Hand-over after the visit to our steering-kit customer

The customer builds steering sets for a large maker of ready-to-run model cars. They need a standard-size digital servo with metal gears, because knocks at the front wheels strip the plastic ones. They want 30,000 a year. Their own price is renegotiated every year, so ours will be too. This is a middle-priced product: it must feel solid, but nobody pays for refinement that the driver can't notice.

**What it fits**
- A 3 mm chassis plate with a 41 x 20.5 mm opening. The servo goes in from above with its lead attached and rests on the plate.
- Four 4.5 mm rubber grommets on 49 x 9.6 mm centres.
- At most 30 mm deep below the plate's top face, and 17 mm high above it, shaft included.
- Existing horns: 25-tooth spline, 5.96 mm across, with an M3 screw.
- The receiver's three-way plug, 2.54 mm pitch, good for 3 A. Supply is 4.8 to 6 V; the command is a pulse of 1 to 2 ms.

**What it does**
- 1.0 N m at stall on 6 V, which is 50 N at a 20 mm horn.
- Holds 1.6 kg steadily on that horn.
- 60 degrees in 0.13 s without load.
- Turns 90 degrees each way. A wheel forced past that, or a full stall at the end, must not break it.
- No more than 1 degree of free play at the horn.
- No more than 60 g without the horn.

It lives with dust and vibration. The customer's repair bench wants to change worn gears with a screwdriver and without soldering.

**Our side**
We make small geared drives. Our grinders can't take bores under 3 mm. Final assembly is by hand at benches, so there can be no shims and no matching of parts.

The designer's answer:

**What the horn asks of the inside**

Stall is the worst case: 1.0 N m at the shaft with 50 N of side push from the horn. Steady holding is 1.6 x 9.81 x 0.02 = 0.31 N m, so I rate it at 0.33 N m.

**1. A 17 mm brushed motor and 250:1**

The opening leaves about 18 mm inside two 1.2 mm walls, so a 17 mm can fits with a little room to spare. It runs at 19,200 rpm on 6 V, and 19,200 / 250 = 77 rpm, or 460 deg/s: 60 degrees in 0.13 s. With 7% lost in each of four meshes, 5.5 mN m x 250 x 0.74 = 1.0 N m. That takes 2.3 A, inside the plug's 3 A.

**2. Four stages folded onto two pins**

Three equal stages would need 6.3:1 each. A 63-tooth wheel on a 10-tooth pinion at module 0.3 is 19.3 mm across, too wide for the case. Four stages (10:50, 10:50, 10:35, 14:40) keep every wheel under 16.6 mm.

Laid in a line, their centres add up to 37.8 mm, which with the motor and output wheel outgrows the opening. So the train folds back:
- Gears 1 and 3 share a pin 10.8 mm from the output.
- Gear 2 sits 9 mm further on, directly above the motor.

Gear 1 must reach the motor pinion under gear 2. A hood on the deck covers the pinion, opens toward gear 1 and carries gear 2's pin. Wheel 2 is a bell that drops over the hood and lifts its pinion to wheel 3.

**3. Brass where it is fast, hardened steel where it is loaded**

Tooth forces at stall, from the output back, are 125, 54, 15 and 3.3 N. With a tooth form factor of 0.3:
- Output mesh: 125 / (3.1 x 0.4 x 0.3) = 340 MPa, too much for brass.
- Third mesh: 54 / (2 x 0.4 x 0.3) = 225 MPa. I estimate flank pressure in these last two meshes at 1,400 to 1,500 MPa, still to be tested, so all their teeth are hardened steel.
- Second mesh: 15 / (1.5 x 0.3 x 0.3) = 110 MPa. Brass wheels and a bronze first pinion stand that at the root, but by the same estimate their flanks see nearly 700 MPa at stall. Their wear life has to be worked out, and steel used if it falls short.

The motor pinion is heat-treated steel, because its thin rim is pressed on the shaft.

Pinions have positive profile shift against undercut, and wheels the same amount negative, which keeps the centres standard. In the three double gears, the pinion's end is topped to a toothed stub and pressed into a matching hole in its wheel. Torque passes through the teeth and not through friction.

**4. Pins and bores within our grinding limit**

Gear 3 puts up to 133 N near the middle of a 9.7 mm span: 133 x 9.7 / 4 = 323 N mm. With wheel 3's share that is about 1,100 MPa in a 1.5 mm pin, so the pins are hardened bearing steel.

We can't grind a 1.5 mm bore. The third pinion therefore gets a ground 3 mm bore and a bronze bush. The second is reamed to 1.52 mm, and its bore is kept free of carbon while the teeth are hardened. At three of the four pin ends, brass inserts spread the load into the plastic.

**5. An output shaft between two ball bearings**

The bearings are 6 x 10 x 2.5, 8.3 mm apart. Tooth force and horn push together load the upper one with up to 122 N and the lower with up to 125 N, depending on their directions. I expect a static rating near 215 N. Plain plastic bores would cost less, but their clearance and wear would show at the horn.

The lower bearing sits inside the gear, on a hollow boss of the deck. The potentiometer's shaft comes up through that boss.

**6. Position read at the output itself**

A sensor on the motor would lose its place at power-off and miss the play of the whole train. A 220-degree potentiometer on the output axis covers the 196 degrees between the stops. A ribbed acetal coupler grips its flats without play.

**7. Stops that take a stall**

A 2 mm pin on the output wheel, at 6.2 mm radius, meets buttressed ribs in the top case at 98 degrees, 8 beyond the controlled travel. At stall it carries 1,000 / 6.2 = 161 N. With a 1.45 mm lever, the pin sees 161 x 1.45 / 0.785 = 300 MPa.

**8. Three mouldings stacked along the shaft**

Two side shells would split every bearing seat. I stack cover, middle and top instead, so the deck also keeps grease off the board. An aluminium middle would shed motor heat better but needs machining; glass-filled nylon suits this price. Eight crush ribs on the deck's lips centre the top case, and 0.2 to 0.3 mm of end play is there to take up the heights' tolerances in place of shims.

**9. A lead that goes through the plate**

The lead leaves low, and its sleeve ends 3.9 mm above the base. That end can dip under the 3 mm plate before the other end drops in. Closing the case squeezes the grommet on the lead. Inside, the board's wires are looped so that it can lie beside the case for soldering.

**Making**
- Case parts, coupler: injection moulded, the case walls with draft. The upper bearing's seat is tight on narrow lands only.
- Output gear: metal injection moulded, since spline, off-centre stop pin and coupler pocket would each need separate cutting. It is then tapped, hobbed and case-hardened, and its bearing seats are ground.
- Other gears: turned and hobbed. The wheels' holes are broached.
- Bush and inserts: turned and reamed.
- Grommet: moulded rubber with one slide.
- Control board: two-layer FR4, 0.8 mm thick, etched and populated.
- Foam pad and labels: die cut.
- Bought: motor, thermal fuse, potentiometer, bearings, pins, screws, plug.

**Assembly**
1. Press the inserts and upper bearing into their mouldings, pinions into wheels with retaining compound, the bush into the third pinion, and the coupler and lower bearing into the output gear.
2. Fit the potentiometer at mid travel, with its wires on.
3. Slide gear 1 in from the side, under the post that holds gear 2's pin; set both pins.
4. Glue the thermal fuse to the motor's rear end and solder its legs to a tag and a wire, with a clamp on each leg to keep the fuse cool. Raise the motor with its pinion; fit its two screws.
5. Fit gear 2, the output gear, then gear 3, all greased.
6. Press on the top case and turn the unit over.
7. Solder the board; seat it with its foam pad and grommet.
8. Add the cover and four long screws. Test, label, tie the lead.

For repair, the four screws free the top case. Gear 3, the output gear and gear 2 lift out; gear 1 slides out once its pin is drawn.

**Check against the brief**

| Target | Verdict |
|---|---|
| Opening, grommets | Met: body 40.5 x 20, holes on 49 x 9.6 |
| In from above with lead | To be tested; the tilt is tight |
| 30 mm below, 17 mm above | Met: 27 and 15 mm |
| Horn, M3 screw | Screw met; the spline tapers from 5.96 to 5.92 mm, so its fit is to be tested |
| Plug, supply | Plug met: 2.3 of 3 A at stall; running at 4.8 V to be tested |
| Pulse command | To be tested with the controller's program |
| 1.0 N m stall | To be tested; about 2% in hand, so the motor's plug and thermal fuse may add 0.05 ohm at most (2% of 6 V / 2.3 A), and it counts on the grease and a cold winding. Some 5 K of warming uses up the 2%, so the motor needs more torque |
| 1.6 kg held | Torque met; motor heat to be tested |
| 0.13 s per 60 degrees | Probably missed: 0.13 is at the motor's free speed, and gear drag and run-up add to it. The motor must also be faster, and with both changes still stay within the plug's 3 A at stall |
| 90 degrees each way | Met mechanically; stops at 98 |
| Knocks at the wheels | Not shown for teeth and pins: the customer must tell us how hard the knocks are |
| Survives forced stops | Pin not shown: its 300 MPa leaves out the sharp corner at its foot, which needs a fillet and a fatigue sum; nylon ribs, harder knocks and the thermal fuse in a long stall to be tested |
| 1 degree of play | To be tested: 0.33 from backlash, about 0.65 with bore play |
| 60 g | To be tested; estimated 54 g |
| Dust, vibration | Dust open: a 0.2 mm gap round the shaft leads to an open bearing, so a shaft seal must be added; vibration to be tested |
| Gear change | Missed for the motor pinion, which is pressed on a soldered-in motor; met for the other gears. Before release, the motor's wires need a small plug at the board, good for the motor's stall current, so that motor and pinion are changed as one; room for it has to be found, and the model doesn't have it yet |
| No shims or matching | No shims drawn, but the height tolerances must still be added up against the end play; whether the 0.01 mm presses hold without matching is to be tested |
| Middle price, 30,000 a year | Not costed; parts, moulds and bench hours at that number have to be worked out |

**Weak spots, the first two still open**
- There are no shaft or seam seals, so this is not a wet-weather servo.
- Gear 2's pin stands in a plastic post, which may creep. Its lean under a long hold has to be worked out, and the post stiffened if the mesh suffers.
- Nothing brakes the shaft when power is off.

**One I don't accept**

The controller must cut the drive to a third in a long stall, but if it or its bridge fails, the motor can overheat and burn. So one of the motor's wires has a flat 3 A thermal fuse, glued to the can's rear end, where 2.1 mm are free above the cover. The motor's tags are turned away from the board to make room for it. Its opening temperature is still to be chosen: before release, tests at 4.8 and 6 V must show that it opens before the windings burn, and that it stays closed while 1.6 kg is held and in a long stall that the controller does cut, since it opens only once.

design.py (build123d, millimetres) builds the pieces and their assembly, and ends with product, the parts list, where each made piece names the folder of its shop programs. Its other words: bodies: what moves as one, the first standing still; joins: how the copies of a body hold; joints: a tree, each at 0 in the pose drawn; stops: copies that meet at the end of a range; couples: gears, screws, belts and cables; cables: drawn only; order: each copy with the way it comes from, and how far; show: about six seconds of the product at work; in_place: wound, tied or threaded where it sits; yearly: how many are made in a year; spec: the ratings, loads, sizes and flows of such a product; drives: what moves each axis; tools: tool points with their payload. Part 1 of 2:

FILE: design.py
"""Standard-size digital servo with a four-stage metal gear train.

The output axis is z, +x runs toward the motor, and the underside of the case is z = 0.
"""

import math
from functools import cache

from build123d import *


# ---- Case, outside
CASE_L, CASE_W, CORNER_R = 40.5, 20, 0.8
CASE_X = 10  # the middle of the body, from the output axis
LEAD_END, MOTOR_END = CASE_X - CASE_L / 2, CASE_X + CASE_L / 2
SEAM_Z, DECK_Z = 5, 23  # the two seams
SEAM_BREAK = 0.15  # chamfer on the upper rim of the middle case
DRAFT, SKIRT_DRAFT = 0.5, 2
SHOULDER_Z, PAD_Z, STEP_Z, BOSS_Z = 34.9, 36, 36.5, 37
PAD_W, PAD_EDGE_R, SHOULDER_R = 19, 0.8, 0.3
STEP_X, STEP_L, STEP_W, STEP_R = 3, 20.5, 14, 4.5
BOSS_D, SHAFT_HOLE_D, EDGE_R = 12.4, 6.4, 0.4
NOSE_X, NOSE_R, NOSE_EDGE_R = 24.5, 10, 1  # the top rounds down to the motor end
GROOVE_X, GROOVE_Z, GROOVE_W, GROOVE_PITCH = 26.6, 34.6, 1, 5.6
DIMPLE_D, DIMPLE_DEPTH = 2.6, 0.2  # in the middle of the top

# ---- Mounting tabs: the standard servo cut-out of 41 x 20.5, with four grommet holes
TAB_Z, TAB_T, TAB_W, TAB_SPAN, TAB_R = 27, 2.5, 19, 54.5, 0.4
MOUNT_X, MOUNT_Y, MOUNT_D, MOUNT_SLOT = 49, 9.6, 4.5, 3.3
GUSSET_H, GUSSET_T, TAB_RIB_T = 2, 1, 1.2

# ---- Case, inside
WALL, ROOM_R, COLUMN_R = 1.2, 0.5, 2.1
SCREW_X, SCREW_Y = 35.5, 15.5  # pattern of the case screws
SCREW_D, SCREW_L, SCREW_HEAD_D, SCREW_HEAD_H = 2, 30, 3.8, 1.66
SCREW_CLEAR_D, PILOT_D, PILOT_DEPTH = 2.2, 1.75, 9.6
NOTCH, NOTCH_Z = 4.4, 1.9  # corner notches for the screw heads
NOTCH_WALL = 1
CEILING_Z, CORING_Z, CORING_W = 33.4, 34.6, 16
LIP_T, COVER_LIP_H, DECK_LIP_H, LIP_PLAY = 0.9, 1, 2, 0.1  # the deck's lips enter the top case before the pins do
PILOT_RIB_R, PILOT_RIB_PRESS = 0.45, 0.04  # crush ribs on the deck's lips centre the top case and hold it on
PILOT_RIB_XS, PILOT_RIB_Y = (-2.5, 22.5), 3
DECK_T, FLOOR_T, RIB_T = 1.4, 1.3, 1.2
UNDER_DECK_Z = DECK_Z - DECK_T

# ---- Gear train: (module, teeth, profile shift), 250:1 in all
MOTOR_PINION, WHEEL_1 = (0.3, 10, 0.4), (0.3, 50, -0.4)
PINION_1, WHEEL_2 = (0.3, 10, 0.4), (0.3, 50, -0.4)
PINION_2, WHEEL_3 = (0.4, 10, 0.4), (0.4, 35, -0.4)
PINION_3, OUTPUT_WHEEL = (0.4, 14, 0.3), (0.4, 40, -0.3)
PRESSURE_ANGLE, BACKLASH = 20, 0.03  # of each mesh, all taken off the wheel's teeth
CENTRE_X = PINION_3[0] * (PINION_3[1] + OUTPUT_WHEEL[1]) / 2
MOTOR_X = CENTRE_X + WHEEL_1[0] * (MOTOR_PINION[1] + WHEEL_1[1]) / 2
END_PLAY, BREAK, LEAD_IN = 0.1, 0.1, 0.3
STACK_PLAY = 2 * END_PLAY  # what lies between two mouldings has the play of both
PIN_D, FAST_BORE, CLOSE_BORE = 1.5, 1.55, 1.52  # gear 1 runs free; gears 2 and 3 run close, since their play shows at the horn
BORE_MOUTH, MOUTH_ANGLE = 1.85, 60  # the lead-in of each gear's bore
BUSH_3_BORE, BUSH_PRESS = 3, 0.01  # seat of the bronze bush in the hardened pinion
STUB_PRESS, STUB_PLAY = 0.01, 0.01  # a pinion's stub is tight across its topped teeth only, which spares its bore; flanks and roots are free
STUB_1_D, STUB_2_D, STUB_3_D = 3.3, 4.4, 5.8
GEAR_1_Z, WHEEL_1_T, PINION_1_L = 23.4, 1.2, 3.7
GEAR_2_Z, WHEEL_2_T = 25.2, 1.5
BELL_D, BELL_BORE, BELL_H, BELL_WEB = 10, 7.4, 5.2, 1.6  # the hub of wheel 2
GEAR_TOP_Z, WHEEL_3_T = 32.9, 2
PINION_2_PROUD = 0.2  # over wheel 3, whose teeth so pass under the second insert's flange
PINION_2_Z = GEAR_2_Z + BELL_H - BELL_WEB
PINION_3_Z = GEAR_1_Z + PINION_1_L + END_PLAY
PINION_2_L, PINION_3_L = GEAR_TOP_Z + PINION_2_PROUD - PINION_2_Z, GEAR_TOP_Z - PINION_3_Z
MOTOR_PINION_Z, MOTOR_PINION_L, MOTOR_PINION_BORE = 22.6, 2.2, 1.48  # reamed H7, it stays tight on the smallest h6 shaft
LONG_PIN_L, SHORT_PIN_L = 13.5, 8.5
INSERT_D, INSERT_L, INSERT_BORE, INSERT_FLANGE_D, INSERT_FLANGE_T = 3, 1.6, 1.505, 4, 0.3  # the bore is 1.5 H7
INSERT_HOLE_D, INSERT_HOLE_L, INSERT_BOSS_D = 2.96, 1.8, 5.2
ROOF_BOSS_Z = GEAR_TOP_Z + END_PLAY + INSERT_FLANGE_T
ROOF_INSERTS = [(CENTRE_X, 0, ROOF_BOSS_Z), (MOTOR_X, 0, ROOF_BOSS_Z + PINION_2_PROUD)]
LONG_PIN_Z = DECK_Z - INSERT_HOLE_L
SHORT_PIN_Z = LONG_PIN_Z + LONG_PIN_L + PINION_2_PROUD - SHORT_PIN_L
TOWER_D, TOWER_FLAT, TOWER_ROOF_Z, TOWER_ROOF_T = 6.8, 1, 25.3, 1.1  # hood over the motor pinion
POST_D, POST_HOLE_D = 4, 1.52  # carries the pin of gear 2
POST_TOP_Z = PINION_2_Z - STACK_PLAY

# ---- Output: 25-tooth standard servo spline with an M3 horn screw
SPLINE_TEETH, SPLINE_D, SPLINE_ROOT_D, SPLINE_LAND, SPLINE_L = 25, 5.96, 5.36, 0.12, 4.3
TIP_Z, TIP_CHAMFER = 42, 0.2
METAL_DRAFT, COLLAR_R = 0.25, 0.5  # the output gear is moulded in metal
HORN_THREAD, HORN_THREAD_L, HORN_DRILL, HORN_DRILL_L = 3, 5.5, 2.5, 7.5
BEARING_BORE, BEARING_D, BEARING_W = 6, 10, 2.5  # MR106, above and below the wheel
UPPER_BEARING_Z, OUTPUT_Z = 33.3, 25
RING_T, BEARING_PRESS, BEARING_SLIP, RELIEF, SHAFT_PLAY = 0.5, 0.012, 0.01, 0.25, 0.04
SEAT_LANDS, SEAT_PLAY, CRUSH = 6, 0.06, 0.1  # in plastics, only narrow lands or ribs are tight, by this much
OUTPUT_T, OUTPUT_HUB_D, OUTPUT_HUB_L, COLLAR_D = 3.5, 13.5, 1.8, 6.6
DECK_BOSS_D, DECK_BOSS_FLAT = 6.8, 2.85  # its flat lets wheel 1 pass
COUPLER_L, COUPLER_W, COUPLER_T, COUPLER_R = 5, 3.2, 2.2, 1.1
COUPLER_PRESS, COUPLER_RIB_R, COUPLER_RIB_PITCH, COUPLER_MOUTH_ANGLE = 0.06, 0.3, 1.7, 35
COUPLER_Z = OUTPUT_Z + BEARING_W + RELIEF
TRAVEL, OVERTRAVEL = 90, 8  # the controller's limit each way from the middle, and from there to the stops
STOP_R, STOP_PIN_D, STOP_PIN_H = 6.2, 2, 2.5  # the stop pin is moulded on the wheel
STOP_RIB_T, STOP_RIB_Y, STOP_RIB_Z, BUTTRESS_X = 2, 4.5, 30.7, 5.6
CRADLE_R, CRADLE_DEPTH = 1.1, 0.25  # the groove in each stop that takes the pin
STOP_PIN_TOP_Z = OUTPUT_Z + OUTPUT_HUB_L + OUTPUT_T + STOP_PIN_H

# ---- Motor and potentiometer
MOTOR_D, MOTOR_L, MOTOR_Z, MOTOR_BOSS_D, MOTOR_BOSS_H = 17, 17, 20.4, 5, 1.2
MOTOR_SCREW_D, MOTOR_SCREW_L, MOTOR_SCREW_Y, MOTOR_SCREW_HOLE = 1.6, 4, 5.5, 1.8
MOTOR_SCREW_HEAD_D, MOTOR_SCREW_HEAD_H, MOTOR_THREAD_L = 3.2, 1.3, 2.4
MOTOR_SPOT_D, MOTOR_SPOT_DEPTH = 3.5, 0.4  # under the screws' heads
MOTOR_TAG_X, MOTOR_TAG_Y, MOTOR_TAG_L, TAG_T = 3, 6, 1.5, 0.3  # turned away from the board, which leaves room for the fuse
FUSE_L, FUSE_W, FUSE_T, FUSE_LEG_L = 5, 2.5, 1.1, 2  # thermal fuse on the motor's rear end
FUSE_X = MOTOR_X + MOTOR_TAG_X - TAG_T / 2 - BREAK - FUSE_LEG_L - FUSE_L / 2  # solder fills the gap to the tag
MOTOR_HOLE_D, MOTOR_SEAT_D, MOTOR_SEAT_W = 5.1, 7.6, 4.8
PARTITION_X, PARTITION_Z = 10.55, 5.2
POT_W, POT_T, POT_PLAY, POT_WALL_H = 9.5, 4, 0.1, 2.4
POT_SHAFT_D, POT_FLATS, POT_HOLE_D = 3, 1.4, 3.3
POT_LEG_X, POT_LEG_PITCH, POT_LEG_L, POT_LEG_W = -4.2, 2.2, 1.5, 1
POT_SCREW_D, POT_SCREW_L, POT_SCREW_Y, POT_PILOT_D, POT_BOSS_W = 1.7, 4, 6.4, 1.4, 3.6
POT_SCREW_HEAD_D, POT_SCREW_HEAD_H = 4.2, 1.2
POT_PROUD = 0.3  # over its bosses, so that the screws' heads bear on it
POT_Z = UNDER_DECK_Z - POT_T

# ---- Board, with the holes for its eight wires
BOARD_Z, BOARD_T, BOARD_PLAY = 7.3, 0.8, 0.2
BOARD_X0, BOARD_X1, BOARD_W = LEAD_END + WALL + BOARD_PLAY, 9.8, CASE_W - 2 * (WALL + BOARD_PLAY)
LEDGE_XS, LEDGE_OUT = (-3.6, 6), 1  # on either side of the way to the potentiometer's screws
LEAD_PAD_X, LEAD_PAD_PITCH = -3.9, 2.2
POT_PAD_X, POT_PAD_PITCH = -7.2, 2
MOTOR_PAD_X, MOTOR_PAD_Y = 8.3, 7
POWER_HOLE_D, SIGNAL_HOLE_D, MOTOR_WIRE_D, POT_WIRE_D = 1, 0.7, 1, 0.6
POT_LOOP_XS, POT_BEND_R = (1.2, -6.5), 1.8  # slack that lets the board lie outside the case for soldering
MOTOR_LOOP_ZS, MOTOR_BEND_R = (2, 4.1), 4  # the motor's wires cross under the board, for the same slack
FOAM_X, FOAM_W, FOAM_T, FOAM_SQUEEZE, FOAM_R = 3, 8, 3, 1, 1
COVER_LIP_X, COVER_LIP_L = 2.45, 14.9
STAND_D = 6  # ring on the cover that presses into the foam

# ---- Lead, grommet and plug (three-way servo plug, 2.54 pitch)
CORE_D, CORE_PITCH, STRAND_PITCH = 1.2, 1.25, 1.25
LEAD_Z, LEAD_BEND_R = 2.5, 4  # low, so that the servo tilts into its cut-out in a plate of 3 mm
GROMMET_W, GROMMET_R, SLEEVE_H, SLEEVE_L = 6.2, 0.5, 2.8, 1.5
RIM_NOTCH = 0.5  # seats the grommet in the middle case
GROMMET_SQUEEZE = FLOOR_T - LEAD_Z + SLEEVE_H / 2  # above and below: closing the case pinches the grommet on the lead
GROMMET_H = SEAM_Z + RIM_NOTCH - FLOOR_T + 2 * GROMMET_SQUEEZE
FLANGE_W, FLANGE_H, FLANGE_T = 7.8, 5, 1  # of the grommet
PLUG_L, PLUG_W, PLUG_T, PLUG_PITCH = 14, 8, 2.7, 2.54
PLUG_CAVITY, PLUG_NOSE, CONTACT_W, CONTACT_L, CONTACT_BORE = 1.8, 1, 1.7, 11, 0.7
PLUG_AT, PLUG_HEADING, PLUG_LEAN = (-35.4, -4.4), 113, 35
TIE_AT, TIE_HEADING, TIE_W, TIE_T, TIE_TAIL = (-43.3, 19.4, 3.4), 128, 2.4, 0.3, 5

# ---- Labels
LABEL_T = 0.1
SIDE_LABEL_X, SIDE_LABEL_Z, SIDE_LABEL_L, SIDE_LABEL_H = 9.5, 14.5, 31.6, 15.8
TOP_LABEL_X, TOP_LABEL_L, TOP_LABEL_W, LABEL_R = 19.6, 9.6, 17.4, 0.5

ON_BASE, FLIP = (Align.CENTER, Align.CENTER, Align.MIN), Rot(180, 0, 0)
CASE_SCREWS = [(CASE_X + i * SCREW_X / 2, j * SCREW_Y / 2) for i in (-1, 1) for j in (-1, 1)]
CASE_CORNERS = [(CASE_X + i * CASE_L / 2, j * CASE_W / 2) for i in (-1, 1) for j in (-1, 1)]
RIB_INSET = WALL + PILOT_RIB_R - PILOT_RIB_PRESS
PILOT_RIBS = [(x, j * (CASE_W / 2 - RIB_INSET)) for x in PILOT_RIB_XS for j in (-1, 1)] + [(CASE_X + i * (CASE_L / 2 - RIB_INSET), j * PILOT_RIB_Y) for i in (-1, 1) for j in (-1, 1)]


# ---------------------------------------------------------------- sketches and planes
def above(z):
    """Sketch plane for a feature that rises from z."""
    return Plane.XY.offset(z)


def below(z):
    """Sketch plane for a feature that hangs from z."""
    return Plane(origin=(0, 0, z), x_dir=(1, 0, 0), z_dir=(0, 0, -1))


def lean(height, angle=DRAFT):
    return height * math.tan(math.radians(angle))


def drafted(plane, outline, height, angle=DRAFT, end_r=0):
    """Prisms on the plane, whose sides lean in by the draft; end_r rounds the edges of their far end."""
    prisms = []
    for face in outline.faces():
        with BuildPart() as prism:
            extrude(plane * face, height, dir=plane.z_dir)
            draft(prism.faces().filter_by(lambda side: abs(side.normal_at().dot(plane.z_dir)) < 0.5), plane, angle)
            if end_r:
                fillet(prism.faces().sort_by(Axis(plane.origin, plane.z_dir))[-1].edges(), end_r)
        prisms.append(prism.part)
    return prisms


def case_outline():
    with BuildSketch() as outline:
        with Locations((CASE_X, 0)):
            RectangleRounded(CASE_L, CASE_W, CORNER_R)
    return outline.sketch


def room_outline(inset=0.0):
    """The inside of the walls, round the four screw columns."""
    radius = COLUMN_R + inset
    with BuildSketch() as outline:
        with Locations((CASE_X, 0)):
            Rectangle(CASE_L - 2 * (WALL + inset), CASE_W - 2 * (WALL + inset))
        with Locations(*CASE_CORNERS):
            RectangleRounded(CASE_L - SCREW_X + 2 * radius, CASE_W - SCREW_Y + 2 * radius, radius, mode=Mode.SUBTRACT)
        on_wall = [v for v in outline.vertices() if all(e.geom_type == GeomType.LINE for e in outline.edges() if e.distance_to(v) < 1e-6)]
        fillet(on_wall, ROOM_R)
    return outline.sketch


def lip_outline():
    """The locating lip, which stands just inside the next part's walls."""
    with BuildSketch() as outline:
        add(room_outline(LIP_PLAY))
        offset(amount=-LIP_T, mode=Mode.SUBTRACT)
    return outline.sketch


def nose_outline():
    """Side view of the top's motor end: a large arc that runs into a small one."""
    with BuildSketch() as outline:
        with Locations((NOSE_X, PAD_Z - NOSE_R)):
            Circle(NOSE_R)
            Rectangle(2 * (MOTOR_END - NOSE_X), 3 * NOSE_R, mode=Mode.INTERSECT)
        fillet(vertices().group_by(Axis.X)[-1].sort_by(Axis.Y)[-1], NOSE_EDGE_R)
    return outline.sketch


def tip_d(gear):
    module, teeth, shift = gear
    return module * (teeth + 2 + 2 * shift)


def root_d(gear):
    module, teeth, shift = gear
    return module * (teeth - 2.5 + 2 * shift)


def polar(radius, degrees):
    return radius * math.cos(math.radians(degrees)), radius * math.sin(math.radians(degrees))


def thinning(gear):
    """Wheels, which are shifted inward and have the broader tips, give all of the backlash."""
    return BACKLASH if gear[2] < 0 else 0


def flank(gear, top_d=None, play=0.0):
    """(radius, half the tooth's angle) from root to tip along the involute; play is added to flanks and roots."""
    module, teeth, shift = gear
    alpha = math.radians(PRESSURE_ANGLE)
    pitch_r = module * teeth / 2
    base_r, root_r, top_r = pitch_r * math.cos(alpha), root_d(gear) / 2 + play, (top_d or tip_d(gear)) / 2
    thickness = module * (math.pi / 2 + 2 * shift * math.tan(alpha)) - thinning(gear) + 2 * play
    start_r = max(base_r, root_r)
    points = []
    for radius in (start_r, (2 * start_r + top_r) / 3, top_r):
        roll = math.acos(base_r / radius)
        points.append((radius, math.degrees(thickness / 2 / pitch_r + math.tan(alpha) - alpha - math.tan(roll) + roll)))
    return [(root_r, points[0][1])] * (root_r < start_r) + points


def gear_outline(gear, **options):
    """Spur teeth, the first one centred on +x."""
    points, pitch = flank(gear, **options), 360 / gear[1]
    (root_r, root_a), (top_r, top_a) = points[0], points[-1]
    with BuildLine() as tooth:
        for side in (-1, 1):
            way = [polar(r, side * a) for r, a in points]
            ThreePointArc(*way[-3:])
            if len(way) > 3:
                Line(*way[:2])
        CenterArc((0, 0), top_r, -top_a, 2 * top_a)
        CenterArc((0, 0), root_r, root_a, pitch - 2 * root_a)
    with BuildSketch() as outline:
        make_face([edge.rotate(Axis.Z, k * pitch) for k in range(gear[1]) for edge in tooth.edges()])
    return outline.sketch


def side_outline(points):
    """A closed outline of (x, z) points; for a turned piece, its half section."""
    with BuildSketch() as outline:
        with BuildLine():
            Polyline(*points, close=True)
        make_face()
    return Plane.XZ * outline.sketch


def mouth(d, angle=90):
    """The cone of a countersink that is d across at z = 0, and points up."""
    with BuildPart() as cone:
        revolve(side_outline([(0, 0), (d / 2, 0), (0, d / 2 / math.tan(math.radians(angle / 2)))]), Axis.Z)
    return cone.part


# ---------------------------------------------------------------- case
@cache
def make_top_case():
    tab_top, tab_l = TAB_Z + TAB_T, (TAB_SPAN - CASE_L) / 2
    with BuildPart() as case:
        # Tabs, each with a rib in the middle and a gusset along both edges
        with BuildSketch(above(TAB_Z)):
            with Locations((CASE_X, 0)):
                RectangleRounded(TAB_SPAN, TAB_W, TAB_R)
        extrude(amount=TAB_T + GUSSET_H, taper=DRAFT)
        for end, way in ((LEAD_END, -1), (MOTOR_END, 1)):
            ramp = [(end, tab_top + GUSSET_H), (end + way * (tab_l - TAB_R), tab_top), (end + way * tab_l, tab_top), (end + way * tab_l, tab_top + GUSSET_H)]
            extrude(side_outline(ramp), TAB_W, both=True, mode=Mode.SUBTRACT)
        bay = TAB_W / 2 - GUSSET_T - TAB_RIB_T / 2
        with BuildSketch(below(tab_top + GUSSET_H)):
            with Locations((CASE_X, 0)), GridLocations(0, bay + TAB_RIB_T, 1, 2):
                Rectangle(TAB_SPAN + 2, bay)
        extrude(amount=GUSSET_H, taper=DRAFT, mode=Mode.SUBTRACT)
        with BuildSketch(mode=Mode.PRIVATE) as eyes:
            with Locations((CASE_X, 0)):
                with GridLocations(MOUNT_X, MOUNT_Y, 2, 2):
                    Circle(MOUNT_D / 2)
                with GridLocations(MOUNT_X + MOUNT_D, MOUNT_Y, 2, 2):
                    Rectangle(MOUNT_D, MOUNT_SLOT)
        add(drafted(below(tab_top), eyes.sketch, TAB_T), mode=Mode.SUBTRACT)

        # Body and skirt, drafted both ways from the tabs' underside
        add(drafted(above(TAB_Z), case_outline(), SHOULDER_Z - TAB_Z))
        fillet(case.edges().group_by(Axis.Z)[-1], SHOULDER_R)
        add(drafted(below(TAB_Z), case_outline(), TAB_Z - DECK_Z, SKIRT_DRAFT))

        # Label pad, rounded down to the motor end
        with BuildSketch(mode=Mode.PRIVATE) as pad:
            Circle(PAD_W / 2)
            Rectangle(MOTOR_END - CORNER_R, PAD_W, align=(Align.MIN, Align.CENTER))
        add(drafted(above(SHOULDER_Z), pad.sketch, PAD_Z - SHOULDER_Z))
        fillet(case.edges().group_by(Axis.Z)[-1].sort_by(Axis.X)[:-1], PAD_EDGE_R)
        with BuildSketch(Plane.XZ):
            with Locations((NOSE_X, CEILING_Z - NOSE_EDGE_R)):
                Rectangle(NOSE_R, NOSE_R, align=(Align.MIN, Align.MIN))
            add(nose_outline(), mode=Mode.SUBTRACT)
        extrude(amount=CASE_W, both=True, mode=Mode.SUBTRACT)
        with BuildSketch(mode=Mode.PRIVATE) as grooves:
            with Locations((MOTOR_END, 0)), GridLocations(0, GROOVE_PITCH, 1, 3):
                SlotOverall(2 * (MOTOR_END - GROOVE_X), GROOVE_W)
        add(drafted(below(PAD_Z), grooves.sketch, PAD_Z - GROOVE_Z), mode=Mode.SUBTRACT)

        # Step and round boss at the shaft
        with BuildSketch(above(PAD_Z)):
            with Locations((STEP_X, 0)):
                RectangleRounded(STEP_L, STEP_W, STEP_R)
        extrude(amount=STEP_Z - PAD_Z, taper=SKIRT_DRAFT)
        fillet(case.edges().group_by(Axis.Z)[-1], EDGE_R)
        with BuildSketch(above(STEP_Z)):
            Circle(BOSS_D / 2)
        extrude(amount=BOSS_Z - STEP_Z, taper=SKIRT_DRAFT)
        fillet(case.edges().group_by(Axis.Z)[-1], EDGE_R)
        with BuildSketch(below(STEP_Z)):
            with Locations((CASE_X, 0)):
                Circle(DIMPLE_D / 2)
        extrude(amount=DIMPLE_DEPTH, taper=45, mode=Mode.SUBTRACT)

        # Gear room, cored out under the pad
        add(drafted(above(DECK_Z), room_outline(), CEILING_Z - DECK_Z, end_r=EDGE_R), mode=Mode.SUBTRACT)
        with BuildSketch(mode=Mode.PRIVATE) as coring:
            Circle(CORING_W / 2)
            Rectangle(NOSE_X, CORING_W, align=(Align.MIN, Align.CENTER))
            fillet(vertices().group_by(Axis.X)[-1], COLUMN_R)
        add(drafted(above(CEILING_Z), coring.sketch, CORING_Z - CEILING_Z, end_r=EDGE_R), mode=Mode.SUBTRACT)

        # Bosses for the bearing and the pin inserts, and the rib between them
        with BuildSketch(below(CORING_Z)):
            Circle(BOSS_D / 2)
        extrude(amount=CORING_Z - UPPER_BEARING_Z, taper=DRAFT)
        for x, y, z in ROOF_INSERTS:
            with BuildSketch(below(CORING_Z)):
                with Locations((x, y)):
                    Circle(INSERT_BOSS_D / 2)
            extrude(amount=CORING_Z - z, taper=DRAFT)
        with BuildSketch(below(CORING_Z)):
            Rectangle(MOTOR_X, RIB_T, align=(Align.MIN, Align.CENTER))
        extrude(amount=CORING_Z - ROOF_BOSS_Z - PINION_2_PROUD - BREAK, taper=DRAFT)

        # Two stops, each tied to the wall, with a buttress behind it and a cradle for the pin
        pin_x, pin_y = polar(STOP_R, 180 - TRAVEL - OVERTRAVEL)
        stop_x, stop_l = pin_x + STOP_PIN_D / 2, CASE_W / 2 - WALL / 2 - STOP_RIB_Y
        with BuildSketch(mode=Mode.PRIVATE) as stops:
            with Locations((stop_x - CRADLE_DEPTH, 0)):
                with GridLocations(0, 2 * STOP_RIB_Y + stop_l, 1, 2):
                    Rectangle(STOP_RIB_T, stop_l, align=(Align.MIN, Align.CENTER))
                with GridLocations(0, 2 * pin_y, 1, 2):
                    Rectangle(BUTTRESS_X - stop_x + CRADLE_DEPTH, RIB_T, align=(Align.MIN, Align.CENTER))
        add(drafted(below(CORING_Z), stops.sketch, CORING_Z - STOP_RIB_Z))
        with BuildSketch(above(STOP_RIB_Z)):
            with Locations((stop_x - CRADLE_R + lean(STOP_PIN_TOP_Z - STOP_RIB_Z), 0)), GridLocations(0, 2 * pin_y, 1, 2):
                Circle(CRADLE_R)
        extrude(amount=UPPER_BEARING_Z - STOP_RIB_Z, taper=DRAFT, mode=Mode.SUBTRACT)

        # The bearing's lead-in, the relief over its inner ring and the shaft's hole; then its seat, tight on six lands
        mouth_r, seat_z, ring_r = BEARING_D / 2 + LEAD_IN, UPPER_BEARING_Z + BEARING_W, BEARING_D / 2 - RING_T
        revolve(side_outline([
            (0, STOP_RIB_Z), (mouth_r + lean(UPPER_BEARING_Z - STOP_RIB_Z, SKIRT_DRAFT), STOP_RIB_Z), (mouth_r, UPPER_BEARING_Z),
            (ring_r, UPPER_BEARING_Z + mouth_r - ring_r), (ring_r, seat_z), (ring_r - RELIEF, seat_z + RELIEF),
            (SHAFT_HOLE_D / 2, seat_z + RELIEF), (SHAFT_HOLE_D / 2, BOSS_Z), (0, BOSS_Z),
        ]), Axis.Z, mode=Mode.SUBTRACT)
        with BuildSketch(above(UPPER_BEARING_Z)):
            Circle((BEARING_D + SEAT_PLAY) / 2)
            RegularPolygon((BEARING_D - CRUSH) / 2, SEAT_LANDS, major_radius=False, mode=Mode.INTERSECT)
        extrude(amount=BEARING_W, mode=Mode.SUBTRACT)

        # Pockets for the inserts, and pilot holes for the case screws
        with Locations(*[Pos(*at) * FLIP for at in ROOF_INSERTS]):
            CounterSinkHole(INSERT_HOLE_D / 2, INSERT_HOLE_D / 2 + RELIEF, INSERT_HOLE_L, 90)
        with BuildSketch(above(DECK_Z)):
            with Locations(*CASE_SCREWS):
                Circle(PILOT_D / 2)
        extrude(amount=PILOT_DEPTH, taper=DRAFT, mode=Mode.SUBTRACT)
        with Locations(*[(x, y, DECK_Z) for x, y in CASE_SCREWS]):
            Cone(SCREW_CLEAR_D / 2, PILOT_D / 2 - BREAK, 2 * LEAD_IN, align=ON_BASE, mode=Mode.SUBTRACT)
    return case.part


@cache
def make_middle_case():
    with BuildPart() as case:
        # Walls and deck
        add(drafted(above(SEAM_Z), case_outline(), DECK_Z - SEAM_Z))
        chamfer(case.edges().group_by(Axis.Z)[-1], SEAM_BREAK)
        add(drafted(above(SEAM_Z), room_outline(), UNDER_DECK_Z - SEAM_Z, end_r=EDGE_R), mode=Mode.SUBTRACT)

        # Lips that locate the top case, open where gear 1 slides in
        with BuildSketch(mode=Mode.PRIVATE) as lips:
            add(lip_outline())
            with Locations((CENTRE_X, 0)):
                Rectangle(tip_d(WHEEL_1) + 2 * LEAD_IN, CASE_W, mode=Mode.SUBTRACT)
        add(drafted(above(DECK_Z), lips.sketch, DECK_LIP_H, SKIRT_DRAFT / 2))
        with Locations(*[(x, y, DECK_Z) for x, y in PILOT_RIBS]):
            add(pilot_rib())

        # Boss for the lower bearing, with a flat toward wheel 1
        seat_r, top_z = (BEARING_BORE - BEARING_SLIP) / 2, OUTPUT_Z + BEARING_W - RELIEF
        revolve(side_outline([
            (0, DECK_Z), (DECK_BOSS_D / 2 + lean(OUTPUT_Z - DECK_Z), DECK_Z), (DECK_BOSS_D / 2, OUTPUT_Z), (seat_r, OUTPUT_Z),
            (seat_r, top_z - LEAD_IN), (seat_r - 2 * BREAK, top_z), (0, top_z),
        ]), Axis.Z)
        flat = [(DECK_BOSS_FLAT, DECK_Z), (DECK_BOSS_D, DECK_Z), (DECK_BOSS_D, top_z), (DECK_BOSS_FLAT - lean(top_z - DECK_Z), top_z)]
        extrude(side_outline(flat), DECK_BOSS_D / 2, both=True, mode=Mode.SUBTRACT)

        # Hood over the motor pinion, open toward gear 1, with the post for gear 2 on its roof
        with BuildSketch(mode=Mode.PRIVATE) as hood:
            with Locations((MOTOR_X, 0)):
                Circle(TOWER_D / 2)
            split(bisect_by=Plane.YZ.offset(MOTOR_X - TOWER_FLAT), keep=Keep.TOP)
        add(drafted(above(DECK_Z), hood.sketch, TOWER_ROOF_Z + TOWER_ROOF_T - DECK_Z))
        with BuildSketch(above(TOWER_ROOF_Z)):
            with Locations((MOTOR_X, 0)):
                Circle(POST_D / 2)
        extrude(amount=POST_TOP_Z - TOWER_ROOF_Z, taper=DRAFT)

        # Under the deck: the motor's seat and partition, and the boss of the centre pin
        with BuildSketch(mode=Mode.PRIVATE) as seat:
            with Locations((MOTOR_X, 0)):
                Circle(MOTOR_SEAT_D / 2)
                SlotCenterToCenter(2 * MOTOR_SCREW_Y, MOTOR_SEAT_W, rotation=90)
            with Locations((CENTRE_X, 0)):
                Circle(INSERT_BOSS_D / 2)
                Rectangle(MOTOR_X - CENTRE_X, RIB_T, align=(Align.MIN, Align.CENTER))
        add(drafted(below(UNDER_DECK_Z), seat.sketch, UNDER_DECK_Z - MOTOR_Z))
        with BuildSketch(below(UNDER_DECK_Z)):
            with Locations((PARTITION_X, 0)):
                Rectangle(RIB_T, CASE_W - WALL)
        extrude(amount=UNDER_DECK_Z - PARTITION_Z, taper=DRAFT)

        # Square pocket for the potentiometer, with a screw boss on each side
        with BuildSketch(below(UNDER_DECK_Z)):
            RectangleRounded(POT_W + 2 * (POT_PLAY + LIP_T), POT_W + 2 * (POT_PLAY + LIP_T), CORNER_R)
        extrude(amount=POT_WALL_H, taper=DRAFT)
        with BuildSketch(below(UNDER_DECK_Z)):
            Rectangle(POT_BOSS_W, CASE_W - WALL)
        extrude(amount=POT_T - POT_PROUD, taper=DRAFT)
        with BuildSketch(above(POT_Z)):
            Rectangle(POT_W + 2 * POT_PLAY, POT_W + 2 * POT_PLAY)
        extrude(amount=POT_T, taper=DRAFT, mode=Mode.SUBTRACT)
        with BuildSketch(above(POT_Z)):
            with GridLocations(0, 2 * POT_SCREW_Y, 1, 2):
                Circle(POT_PILOT_D / 2)
        extrude(amount=POT_SCREW_L + 2 * LEAD_IN, taper=DRAFT, mode=Mode.SUBTRACT)

        # Four ledges for the board
        with BuildSketch(below(UNDER_DECK_Z)):
            with Locations(*[(x, side * (CASE_W / 2 - WALL - LEDGE_OUT / 2)) for x in LEDGE_XS for side in (-1, 1)]):
                Rectangle(RIB_T, 2 * LEDGE_OUT)
        extrude(amount=UNDER_DECK_Z - BOARD_Z - BOARD_T, taper=DRAFT)

        # Seat for the grommet
        with BuildSketch(above(SEAM_Z)):
            with Locations((LEAD_END + WALL / 2, 0)):
                Rectangle(2 * WALL, GROMMET_W)
        extrude(amount=RIM_NOTCH, taper=DRAFT, mode=Mode.SUBTRACT)

        # Holes: potentiometer shaft, motor, insert, pin and screws
        with BuildSketch(above(UNDER_DECK_Z)):
            Circle(POT_HOLE_D / 2)
        extrude(amount=top_z - UNDER_DECK_Z, taper=DRAFT, mode=Mode.SUBTRACT)
        add(pinion_room(), mode=Mode.SUBTRACT)
        with Locations(above(DECK_Z)):
            with Locations((CENTRE_X, 0)):
                CounterSinkHole(INSERT_HOLE_D / 2, INSERT_HOLE_D / 2 + RELIEF, INSERT_HOLE_L, 90)
            with Locations((MOTOR_X, 0)), GridLocations(0, 2 * MOTOR_SCREW_Y, 1, 2):
                CounterBoreHole(MOTOR_SCREW_HOLE / 2, MOTOR_SPOT_D / 2, MOTOR_SPOT_DEPTH, DECK_Z - MOTOR_Z)
        with Locations((MOTOR_X, 0, POST_TOP_Z)):
            CounterSinkHole(POST_HOLE_D / 2, POST_HOLE_D / 2 + 2 * BREAK, POST_TOP_Z - SHORT_PIN_Z, 90)
        half = (DECK_Z - SEAM_Z) / 2
        for plane in (above(SEAM_Z), below(DECK_Z)):
            with BuildSketch(plane):
                with Locations(*CASE_SCREWS):
                    Circle(SCREW_CLEAR_D / 2 + lean(half))
            extrude(amount=half, taper=DRAFT, mode=Mode.SUBTRACT)
    return case.part


def pilot_rib():
    """A round crush rib, with a cone that leads the top case on."""
    with BuildPart() as rib:
        revolve(side_outline([
            (0, 0), (PILOT_RIB_R, 0), (PILOT_RIB_R - lean(DECK_LIP_H), DECK_LIP_H - 2 * LEAD_IN), (PILOT_RIB_R / 2, DECK_LIP_H), (0, DECK_LIP_H),
        ]), Axis.Z)
    return rib.part


def pinion_room():
    """The bore that centres the motor and goes on up under the hood's roof."""
    with BuildPart() as room:
        with BuildSketch(above(MOTOR_Z)):
            with Locations((MOTOR_X, 0)):
                Circle(MOTOR_HOLE_D / 2)
        extrude(amount=TOWER_ROOF_Z - MOTOR_Z, taper=DRAFT)
    return room.part


@cache
def make_bottom_cover():
    with BuildPart() as cover:
        add(drafted(below(SEAM_Z), case_outline(), SEAM_Z))
        fillet(cover.edges().group_by(Axis.Z)[0], EDGE_R)
        add(drafted(below(SEAM_Z), room_outline(), SEAM_Z - FLOOR_T, end_r=EDGE_R), mode=Mode.SUBTRACT)

        # Corner notches for the screw heads, the steps behind them, and the screws' holes
        for corner in CASE_CORNERS:
            with BuildSketch(mode=Mode.PRIVATE) as step:
                with Locations(corner):
                    RectangleRounded(CASE_L - SCREW_X + NOTCH + 2 * NOTCH_WALL, CASE_W - SCREW_Y + NOTCH + 2 * NOTCH_WALL, NOTCH / 2 + NOTCH_WALL)
                with Locations((CASE_X, 0)):
                    Rectangle(CASE_L - WALL, CASE_W - WALL, mode=Mode.INTERSECT)
            add(drafted(above(FLOOR_T), step.sketch, NOTCH_Z + NOTCH_WALL - FLOOR_T))
        with BuildSketch(mode=Mode.PRIVATE) as notches:
            with Locations(*CASE_CORNERS):
                RectangleRounded(CASE_L - SCREW_X + NOTCH, CASE_W - SCREW_Y + NOTCH, NOTCH / 2)
        add(drafted(above(0), notches.sketch, NOTCH_Z), mode=Mode.SUBTRACT)
        with BuildSketch(below(SEAM_Z)):
            with Locations(*CASE_SCREWS):
                Circle(SCREW_CLEAR_D / 2 + lean(SEAM_Z))
        extrude(amount=SEAM_Z, taper=DRAFT, mode=Mode.SUBTRACT)

        # A lip along each side enters the middle case between its column and its partition
        lip_y = CASE_W / 2 - WALL - LIP_PLAY
        with BuildSketch(above(FLOOR_T)):
            with Locations((COVER_LIP_X, 0)), GridLocations(0, 2 * lip_y - LIP_T + LEAD_IN, 1, 2):
                Rectangle(COVER_LIP_L + 2 * BREAK, LIP_T + LEAD_IN + 2 * BREAK)
        extrude(amount=SEAM_Z - FLOOR_T, taper=DRAFT)
        with BuildSketch(above(SEAM_Z)):
            with Locations((COVER_LIP_X, 0)), GridLocations(0, 2 * lip_y - LIP_T, 1, 2):
                Rectangle(COVER_LIP_L, LIP_T)
        extrude(amount=COVER_LIP_H, taper=SKIRT_DRAFT)

        # Ring that presses into the foam pad
        with BuildSketch(mode=Mode.PRIVATE) as stand:
            with Locations((FOAM_X, 0)):
                Circle(STAND_D / 2)
                Circle(STAND_D / 2 - LIP_T - BREAK, mode=Mode.SUBTRACT)
        add(drafted(above(FLOOR_T), stand.sketch, BOARD_Z - FOAM_T + FOAM_SQUEEZE - FLOOR_T))

        # Notch for the grommet
        with BuildSketch(below(SEAM_Z)):
            with Locations((LEAD_END + WALL / 2, 0)):
                Rectangle(2 * WALL, GROMMET_W)
        extrude(amount=SEAM_Z - FLOOR_T, taper=DRAFT, mode=Mode.SUBTRACT)
    return cover.part


@cache
def make_grommet():
    """Along +x from the case's outside face, round the lead's middle. Its neck fills the window; only the low sleeve stands out."""
    standing = (Align.CENTER, Align.MIN)
    with BuildPart() as grommet:
        with BuildSketch(Plane.YZ):
            with Locations((0, -SLEEVE_H / 2)):
                Rectangle(GROMMET_W, GROMMET_H, align=standing)
        extrude(amount=WALL + END_PLAY)
        with BuildSketch(Plane.YZ.offset(WALL + END_PLAY)):
            with Locations((0, -SLEEVE_H / 2)):
                RectangleRounded(FLANGE_W, FLANGE_H, GROMMET_R, align=standing)
        extrude(amount=FLANGE_T)
        with BuildSketch(Plane.YZ):
            RectangleRounded(FLANGE_W, SLEEVE_H, GROMMET_R)
        extrude(amount=-FLANGE_T)
        with BuildSketch(Plane.YZ.offset(-FLANGE_T)):
            RectangleRounded(GROMMET_W, SLEEVE_H, 2 * GROMMET_R)
        extrude(amount=-SLEEVE_L)
        with BuildSketch(Plane.YZ):
            SlotCenterToCenter(2 * CORE_PITCH, CORE_D)
        extrude(amount=FLANGE_T + SLEEVE_L, both=True, mode=Mode.SUBTRACT)
    return grommet.part


# ---------------------------------------------------------------- gear train
def pinion(gear, length, bore, stub_d, stub_l, lead_in):
    """A pinion whose lower end is topped and chamfered to a stub for its wheel; lead_in is the cone at its bore's mouth."""
    with BuildPart() as piece:
        extrude(gear_outline(gear), length, dir=(0, 0, 1))
        revolve(side_outline([(stub_d / 2 - LEAD_IN, 0), (tip_d(gear), 0), (tip_d(gear), stub_l), (stub_d / 2, stub_l), (stub_d / 2, LEAD_IN)]), Axis.Z, mode=Mode.SUBTRACT)
        with Locations((0, 0, length)):
            Hole(bore / 2)
        add(lead_in, mode=Mode.SUBTRACT)
    return piece.part


def stub_hole(gear, stub_d):
    """The broached hole that grips a pinion's stub."""
    return gear_outline(gear, top_d=stub_d - STUB_PRESS, play=STUB_PLAY)


def stub_mouth_d(gear):
    """The countersink that leads the stub into that hole."""
    return root_d(gear) + 2 * LEAD_IN


@cache
def make_motor_pinion():
    with BuildPart() as piece:
        extrude(gear_outline(MOTOR_PINION), MOTOR_PINION_L, dir=(0, 0, 1))
        with Locations((0, 0, MOTOR_PINION_L)):
            Hole(MOTOR_PINION_BORE / 2)
        add(mouth(BORE_MOUTH, MOUTH_ANGLE), mode=Mode.SUBTRACT)
    return piece.part


@cache
def make_first_pinion():
    """Its pin comes from above."""
    return pinion(PINION_1, PINION_1_L, FAST_BORE, STUB_1_D, WHEEL_1_T, Pos(0, 0, PINION_1_L) * FLIP * mouth(BORE_MOUTH))


@cache
def make_second_pinion():
    # Its bore is too fine to grind: it is reamed to size before the teeth are hardened
    return pinion(PINION_2, PINION_2_L, CLOSE_BORE, STUB_2_D, BELL_WEB, mouth(BORE_MOUTH, MOUTH_ANGLE))


@cache
def make_third_pinion():
    return pinion(PINION_3, PINION_3_L, BUSH_3_BORE, STUB_3_D, WHEEL_3_T, mouth(BUSH_3_BORE + 2 * LEAD_IN))


@cache
def make_third_bush():
    """A plain bronze bush; its lower end leads into the pinion, and onto the pin."""
    with BuildPart() as bush:
        Cylinder((BUSH_3_BORE + BUSH_PRESS) / 2, PINION_3_L, align=ON_BASE)
        chamfer(bush.edges().group_by(Axis.Z)[0], BREAK)
        with Locations((0, 0, PINION_3_L)):
            Hole(CLOSE_BORE / 2)
        add(mouth(BORE_MOUTH, MOUTH_ANGLE), mode=Mode.SUBTRACT)
    return bush.part


@cache
def make_first_wheel():
    """Its pinion enters at z = 0."""
    with BuildPart() as wheel:
        extrude(gear_outline(WHEEL_1), WHEEL_1_T, dir=(0, 0, 1))
        extrude(stub_hole(PINION_1, STUB_1_D), WHEEL_1_T, dir=(0, 0, 1), mode=Mode.SUBTRACT)
        add(mouth(stub_mouth_d(PINION_1)), mode=Mode.SUBTRACT)
    return wheel.part


@cache
def make_second_wheel():
    """Its hub is a bell, which covers the hood and lifts the pinion to gear 3."""
    with BuildPart() as wheel:
        extrude(gear_outline(WHEEL_2), WHEEL_2_T, dir=(0, 0, 1))
        Cylinder(BELL_D / 2, BELL_H, align=ON_BASE)
        chamfer(wheel.edges().group_by(Axis.Z)[-1], LEAD_IN)
        Cylinder(BELL_BORE / 2, BELL_H - BELL_WEB, align=ON_BASE, mode=Mode.SUBTRACT)
        extrude(stub_hole(PINION_2, STUB_2_D), BELL_H, dir=(0, 0, 1), mode=Mode.SUBTRACT)
        add(Pos(0, 0, BELL_H) * FLIP * mouth(stub_mouth_d(PINION_2)), mode=Mode.SUBTRACT)
    return wheel.part


@cache
def make_third_wheel():
    """Its pinion enters at z = 0."""
    with BuildPart() as wheel:
        extrude(gear_outline(WHEEL_3), WHEEL_3_T, dir=(0, 0, 1))
        extrude(stub_hole(PINION_3, STUB_3_D), WHEEL_3_T, dir=(0, 0, 1), mode=Mode.SUBTRACT)
        add(mouth(stub_mouth_d(PINION_3)), mode=Mode.SUBTRACT)
    return wheel.part


# Heights on the output gear, from its underside
WHEEL_FROM = OUTPUT_HUB_L
WHEEL_TO = WHEEL_FROM + OUTPUT_T
COLLAR_TO = UPPER_BEARING_Z - STACK_PLAY - OUTPUT_Z
OUTPUT_L = TIP_Z - OUTPUT_Z
SPLINE_FROM = OUTPUT_L - SPLINE_L
POCKET_FROM = COUPLER_Z - OUTPUT_Z
NECK_D, RECESS_D, RECESS_RELIEF_D = BEARING_BORE - BEARING_SLIP, BEARING_D - BEARING_PRESS, BEARING_D - 2 * RING_T


def spline_corners():
    """Straight-sided serrations, with a land on tips and roots."""
    pitch, land = 360 / SPLINE_TEETH, math.degrees(SPLINE_LAND / SPLINE_D)
    tooth = [(SPLINE_D, -land), (SPLINE_D, land), (SPLINE_ROOT_D, pitch / 2 - land), (SPLINE_ROOT_D, pitch / 2 + land)]
    return [polar(d / 2, k * pitch + a) for k in range(SPLINE_TEETH) for d, a in tooth]


@cache
def make_output_gear():
    with BuildPart() as gear:
        # Hub, collar and bearing neck; then the teeth, the stop pin and the spline
        revolve(side_outline([
            (0, 0), (OUTPUT_HUB_D / 2, 0), (OUTPUT_HUB_D / 2, WHEEL_TO), (COLLAR_D / 2 + lean(COLLAR_TO - WHEEL_TO, METAL_DRAFT), WHEEL_TO), (COLLAR_D / 2, COLLAR_TO),
            (NECK_D / 2, COLLAR_TO), (NECK_D / 2, SPLINE_FROM), (0, SPLINE_FROM),
        ]), Axis.Z)
        fillet(gear.edges().filter_by(GeomType.CIRCLE).filter_by_position(Axis.Z, WHEEL_TO - BREAK, WHEEL_TO + BREAK).sort_by(SortBy.RADIUS)[0], COLLAR_R)
        extrude(above(WHEEL_FROM) * gear_outline(OUTPUT_WHEEL), OUTPUT_T, dir=(0, 0, 1))
        with Locations((-STOP_R, 0, WHEEL_TO)):
            Cylinder(STOP_PIN_D / 2, STOP_PIN_H, align=ON_BASE)
        with BuildSketch(mode=Mode.PRIVATE) as spline:
            Polygon(*spline_corners(), align=None)
        add(drafted(above(SPLINE_FROM), spline.sketch, SPLINE_L, METAL_DRAFT))
        tip_r = SPLINE_D / 2
        revolve(side_outline([(tip_r - TIP_CHAMFER, OUTPUT_L), (tip_r + TIP_CHAMFER, OUTPUT_L), (tip_r + TIP_CHAMFER, OUTPUT_L - 2 * TIP_CHAMFER)]), Axis.Z, mode=Mode.SUBTRACT)

        # M3 hole for the horn screw
        with Locations((0, 0, OUTPUT_L)):
            Hole(HORN_DRILL / 2, HORN_DRILL_L)
            CounterSinkHole(HORN_THREAD / 2, HORN_THREAD / 2 + BREAK, HORN_THREAD_L, 90)

        # Recess for the lower bearing and pocket for the coupler
        revolve(side_outline([
            (0, 0), (RECESS_D / 2 + RELIEF, 0), (RECESS_D / 2, RELIEF), (RECESS_D / 2, BEARING_W),
            (RECESS_RELIEF_D / 2, BEARING_W), (RECESS_RELIEF_D / 2, POCKET_FROM), (0, POCKET_FROM),
        ]), Axis.Z, mode=Mode.SUBTRACT)
        with BuildSketch(above(POCKET_FROM)):
            RectangleRounded(COUPLER_L, COUPLER_W, COUPLER_R)
        extrude(amount=COUPLER_T, mode=Mode.SUBTRACT)
        chamfer(gear.faces().filter_by(Plane.XY).filter_by_position(Axis.Z, POCKET_FROM - BREAK, POCKET_FROM + BREAK)[0].inner_wires()[0].edges(), LEAD_IN)
    return gear.part


@cache
def make_coupler():
    """Four ribs in its slot grip the flats of the potentiometer's shaft, so that the feedback has no play."""
    with BuildPart() as coupler:
        with BuildSketch():
            RectangleRounded(COUPLER_L + COUPLER_PRESS, COUPLER_W + COUPLER_PRESS, COUPLER_R + COUPLER_PRESS / 2)
        extrude(amount=COUPLER_T)
        chamfer(coupler.edges().group_by(Axis.Z)[-1], BREAK)
        with BuildSketch():
            Circle(POT_SHAFT_D / 2 + BREAK / 2)
            Rectangle(COUPLER_L, POT_FLATS + CRUSH, mode=Mode.INTERSECT)
            with GridLocations(COUPLER_RIB_PITCH, POT_FLATS - CRUSH + 2 * COUPLER_RIB_R, 2, 2):
                Circle(COUPLER_RIB_R, mode=Mode.SUBTRACT)
        extrude(amount=COUPLER_T, mode=Mode.SUBTRACT)
        with BuildSketch():
            RectangleRounded(POT_SHAFT_D + 2 * LEAD_IN, POT_FLATS + 2 * LEAD_IN, COUPLER_R / 2)
        extrude(amount=2 * LEAD_IN, taper=COUPLER_MOUTH_ANGLE, mode=Mode.SUBTRACT)
    return coupler.part


@cache
def make_pin_insert():
    """Knurled brass bush; its flange lies on z = 0."""
    with BuildPart() as insert:
        revolve(side_outline([
            (INSERT_BORE / 2, -INSERT_L), (INSERT_D / 2 - BREAK, -INSERT_L), (INSERT_D / 2, BREAK - INSERT_L), (INSERT_D / 2, 0),
            (INSERT_FLANGE_D / 2, 0), (INSERT_FLANGE_D / 2, INSERT_FLANGE_T),
            (BORE_MOUTH / 2, INSERT_FLANGE_T), (INSERT_BORE / 2, INSERT_FLANGE_T - (BORE_MOUTH - INSERT_BORE) / 2),
        ]), Axis.Z)
    return insert.part


# ---------------------------------------------------------------- board, foam and labels
def board_corners():
    """The board's outline, notched for the two screw columns at the lead end."""
    notch_x = CASE_X - SCREW_X / 2 + COLUMN_R + BOARD_PLAY
    notch_y = SCREW_Y / 2 - COLUMN_R - BOARD_PLAY
    half = [(BOARD_X1, BOARD_W / 2), (notch_x, BOARD_W / 2), (notch_x, notch_y), (BOARD_X0, notch_y)]
    return half + [(x, -y) for x, y in reversed(half)]


def board_outline():
    with BuildSketch() as outline:
        Polygon(*board_corners(), align=None)
        fillet(vertices(), CORNER_R)
    return outline.sketch


LEAD_PADS = [(LEAD_PAD_X, k * LEAD_PAD_PITCH) for k in (1, 0, -1)]  # ground, supply, signal
POT_PADS = [(POT_PAD_X, k * POT_PAD_PITCH) for k in (1, 0, -1)]  # ground, wiper, 3.3 V
MOTOR_PADS = [(MOTOR_PAD_X, k * MOTOR_PAD_Y) for k in (1, -1)]


@cache
def make_control_board():
    with BuildPart() as board:
        extrude(board_outline(), BOARD_T, dir=(0, 0, 1))
        with Locations(*LEAD_PADS, *MOTOR_PADS):
            Hole(POWER_HOLE_D / 2)
        with Locations(*POT_PADS):
            Hole(SIGNAL_HOLE_D / 2)
    return board.part


@cache
def make_foam_pad():
    with BuildPart() as pad:
        with BuildSketch():
            RectangleRounded(FOAM_W, FOAM_W, FOAM_R)
        extrude(amount=FOAM_T)
    return pad.part


@cache
def make_side_label():
    with BuildPart() as label:
        with BuildSketch():
            RectangleRounded(SIDE_LABEL_L, SIDE_LABEL_H, LABEL_R)
        extrude(amount=LABEL_T)
    return label.part


@cache
def make_top_label():
    with BuildPart() as label:
        with BuildSketch():
            RectangleRounded(TOP_LABEL_L, TOP_LABEL_W, LABEL_R)
        extrude(amount=LABEL_T)
    return label.part


# ---------------------------------------------------------------- bought parts
def bearing_ring(outer):
    with BuildPart() as ring:
        with BuildSketch():
            Circle(BEARING_D / 2 if outer else BEARING_BORE / 2 + RING_T)
            Circle(BEARING_BORE / 2 + RING_T + BREAK if outer else BEARING_BORE / 2, mode=Mode.SUBTRACT)
        extrude(amount=BEARING_W)
        if outer:
            with Locations((0, 0, 0), (0, 0, BEARING_W)):
                Cylinder(BEARING_D / 2 - RING_T, 2 * BREAK, mode=Mode.SUBTRACT)
    return ring.part


def dowel(length):
    with BuildPart() as pin:
        Cylinder(PIN_D / 2, length, align=ON_BASE)
        chamfer(pin.edges().filter_by(GeomType.CIRCLE), PIN_D / 10)
    return pin.part

def screw(d, length, head_d, head_h, point):
    """Pan head with a cross recess, bearing on z = 0."""
    with BuildPart() as piece:
        Cylinder(head_d / 2, head_h, align=ON_BASE)
        fillet(piece.edges().group_by(Axis.Z)[-1], 0.45 * head_h)
        revolve(side_outline([(0, 0), (d / 2, 0), (d / 2, point - length), (max(d / 2 - point, d / 10), -length), (0, -length)]), Axis.Z)
        for turn in (0, 90):
            with BuildSketch(Plane.XZ.rotated((0, 0, turn))):
                Polygon((-d / 2, head_h), (-d / 5, head_h / 4), (d / 5, head_h / 4), (d / 2, head_h), align=None)
            extrude(amount=d / 9, both=True, mode=Mode.SUBTRACT)
    return piece.part


@cache
def make_motor():
    """Can motor; its mounting face is z = 0."""
    with BuildPart() as motor:
        with BuildSketch(below(0)):
            Circle(MOTOR_D / 2)
        extrude(amount=MOTOR_L)
        fillet(motor.edges().filter_by(GeomType.CIRCLE), ROOM_R)
        Cylinder(MOTOR_BOSS_D / 2, MOTOR_BOSS_H, align=ON_BASE)
        with BuildSketch(below(-MOTOR_L)):
            Circle(MOTOR_BOSS_D / 2)
        extrude(amount=MOTOR_BOSS_H)
        with BuildSketch(below(-MOTOR_L)):
            with Locations((MOTOR_TAG_X, 0)), GridLocations(0, 2 * MOTOR_TAG_Y, 1, 2):
                Rectangle(TAG_T, MOTOR_TAG_L)
        extrude(amount=MOTOR_TAG_L)
        with Locations((0, 0, MOTOR_BOSS_H)):
            Hole((PIN_D + SHAFT_PLAY) / 2, MOTOR_L + MOTOR_BOSS_H)
        with GridLocations(0, 2 * MOTOR_SCREW_Y, 1, 2):
            Hole(MOTOR_SCREW_D / 2, MOTOR_THREAD_L)
    return motor.part


@cache
def make_motor_shaft():
    with BuildPart() as shaft:
        with BuildSketch(above(END_PLAY - MOTOR_L)):
            Circle(PIN_D / 2)
        extrude(amount=MOTOR_L - END_PLAY + MOTOR_PINION_Z + MOTOR_PINION_L - MOTOR_Z)
        chamfer(shaft.edges().filter_by(GeomType.CIRCLE), BREAK)
    return shaft.part


@cache
def make_thermal_fuse():
    """Flat body with a leg at each end, along x; its upper side is z = 0."""
    with BuildPart() as fuse:
        with BuildSketch(below(0)):
            Rectangle(FUSE_L, FUSE_W)
        extrude(amount=FUSE_T)
        with BuildSketch(below((TAG_T - MOTOR_TAG_L) / 2)):
            Rectangle(FUSE_L + 2 * FUSE_LEG_L, MOTOR_TAG_L)
        extrude(amount=TAG_T)
    return fuse.part


@cache
def make_potentiometer():
    """Square body with three legs; its underside is z = 0."""
    with BuildPart() as pot:
        with BuildSketch():
            RectangleRounded(POT_W, POT_W, CORNER_R)
        extrude(amount=POT_T)
        with BuildSketch(below(0)):
            with Locations((POT_LEG_X, 0)), GridLocations(0, POT_LEG_PITCH, 1, 3):
                Rectangle(TAG_T, POT_LEG_W)
        extrude(amount=POT_LEG_L)
        with Locations((0, 0, POT_T)):
            Hole((POT_SHAFT_D + SHAFT_PLAY) / 2, POT_T - FLANGE_T)
    return pot.part


@cache
def make_potentiometer_shaft():
    flats_from, top = COUPLER_Z - RELIEF - POT_Z, COUPLER_Z + COUPLER_T - RELIEF - POT_Z
    with BuildPart() as shaft:
        with BuildSketch(above(FLANGE_T + END_PLAY)):
            Circle(POT_SHAFT_D / 2)
        extrude(amount=top - FLANGE_T - END_PLAY)
        with BuildSketch(above(flats_from)):
            with GridLocations(0, POT_FLATS + POT_SHAFT_D, 1, 2):
                Rectangle(POT_SHAFT_D, POT_SHAFT_D)
        extrude(amount=top - flats_from, mode=Mode.SUBTRACT)
        chamfer(shaft.edges().group_by(Axis.Z)[-1], LEAD_IN)
    return shaft.part


@cache
def make_plug():
    """Housing, from its nose at x = 0 to the wires at +x, with a latch window over each contact."""
    with BuildPart() as plug:
        Box(PLUG_L, PLUG_W, PLUG_T, align=(Align.MIN, Align.CENTER, Align.CENTER))
        chamfer(plug.edges().filter_by(Axis.X).group_by(Axis.Z)[0], EDGE_R)
        with BuildSketch(Plane.YZ.offset(PLUG_NOSE)):
            with GridLocations(PLUG_PITCH, 0, 3, 1):
                Rectangle(PLUG_CAVITY, PLUG_CAVITY)
        extrude(amount=PLUG_L, mode=Mode.SUBTRACT)
        with BuildSketch(Plane.YZ):
            with GridLocations(PLUG_PITCH, 0, 3, 1):
                Rectangle(PLUG_NOSE, PLUG_NOSE)
        extrude(amount=PLUG_NOSE, mode=Mode.SUBTRACT)
        with BuildSketch(below(0)):
            with Locations((PLUG_L / 3, 0)), GridLocations(0, PLUG_PITCH, 1, 3):
                Rectangle(PLUG_L / 5, PLUG_CAVITY - EDGE_R)
        extrude(amount=PLUG_T, mode=Mode.SUBTRACT)
    return plug.part


@cache
def make_plug_contact():
    """Crimp socket for a 0.64 square pin."""
    with BuildPart() as contact:
        with BuildSketch(Plane.YZ):
            Rectangle(PLUG_CAVITY, PLUG_CAVITY)
            Rectangle(CONTACT_BORE, CONTACT_BORE, mode=Mode.SUBTRACT)
        extrude(amount=CONTACT_L / 2)
        with BuildSketch(Plane.YZ.offset(CONTACT_L / 2)):
            Circle(CONTACT_W / 2)
            Circle(CORE_D / 2, mode=Mode.SUBTRACT)
        extrude(amount=CONTACT_L / 2)
    return contact.part


@cache
def make_twist_tie():
    """Round the four strands of the folded lead, which run along x, with its twisted tail."""
    wide, high = 3 * STRAND_PITCH + CORE_D + TIE_T, 2 * CORE_PITCH + CORE_D + TIE_T
    with BuildPart() as tie:
        with BuildSketch(Plane.YZ):
            RectangleRounded(wide + 2 * TIE_T, high + 2 * TIE_T, CORE_D / 2 + TIE_T)
            RectangleRounded(wide, high, CORE_D / 2, mode=Mode.SUBTRACT)
        extrude(amount=TIE_W / 2, both=True)
        with BuildLine() as tail:
            FilletPolyline((0, wide / 2 + TIE_T / 2, 0), (0, wide / 2 + TIE_W, 0), (-TIE_TAIL, wide / 2 + 1.6 * TIE_W, 1 - TIE_AT[2]), radius=TIE_W / 3)
        with BuildSketch(Plane(tail.line @ 0, z_dir=tail.line % 0)):
            Circle(1.5 * TIE_T)
        sweep()
    return tie.part


# ---------------------------------------------------------------- places
def meshing(turn, left, right):
    """The turn of a gear whose teeth fall between those of its neighbour on the -x side."""
    return 180 + (180 - left[1] * turn) / right[1]


def meshing_back(turn, right, left):
    """The same for a neighbour on the +x side."""
    return (180 - right[1] * (turn - 180)) / left[1]


GEAR_3_TURN = meshing(0, OUTPUT_WHEEL, PINION_3)
GEAR_2_TURN = meshing(GEAR_3_TURN, WHEEL_3, PINION_2)
GEAR_1_TURN = meshing_back(GEAR_2_TURN, WHEEL_2, PINION_1)
ROTOR_TURN = meshing(GEAR_1_TURN, WHEEL_1, MOTOR_PINION)
PLUG_Z = (PLUG_W * math.cos(math.radians(PLUG_LEAN)) + PLUG_T * math.sin(math.radians(PLUG_LEAN))) / 2
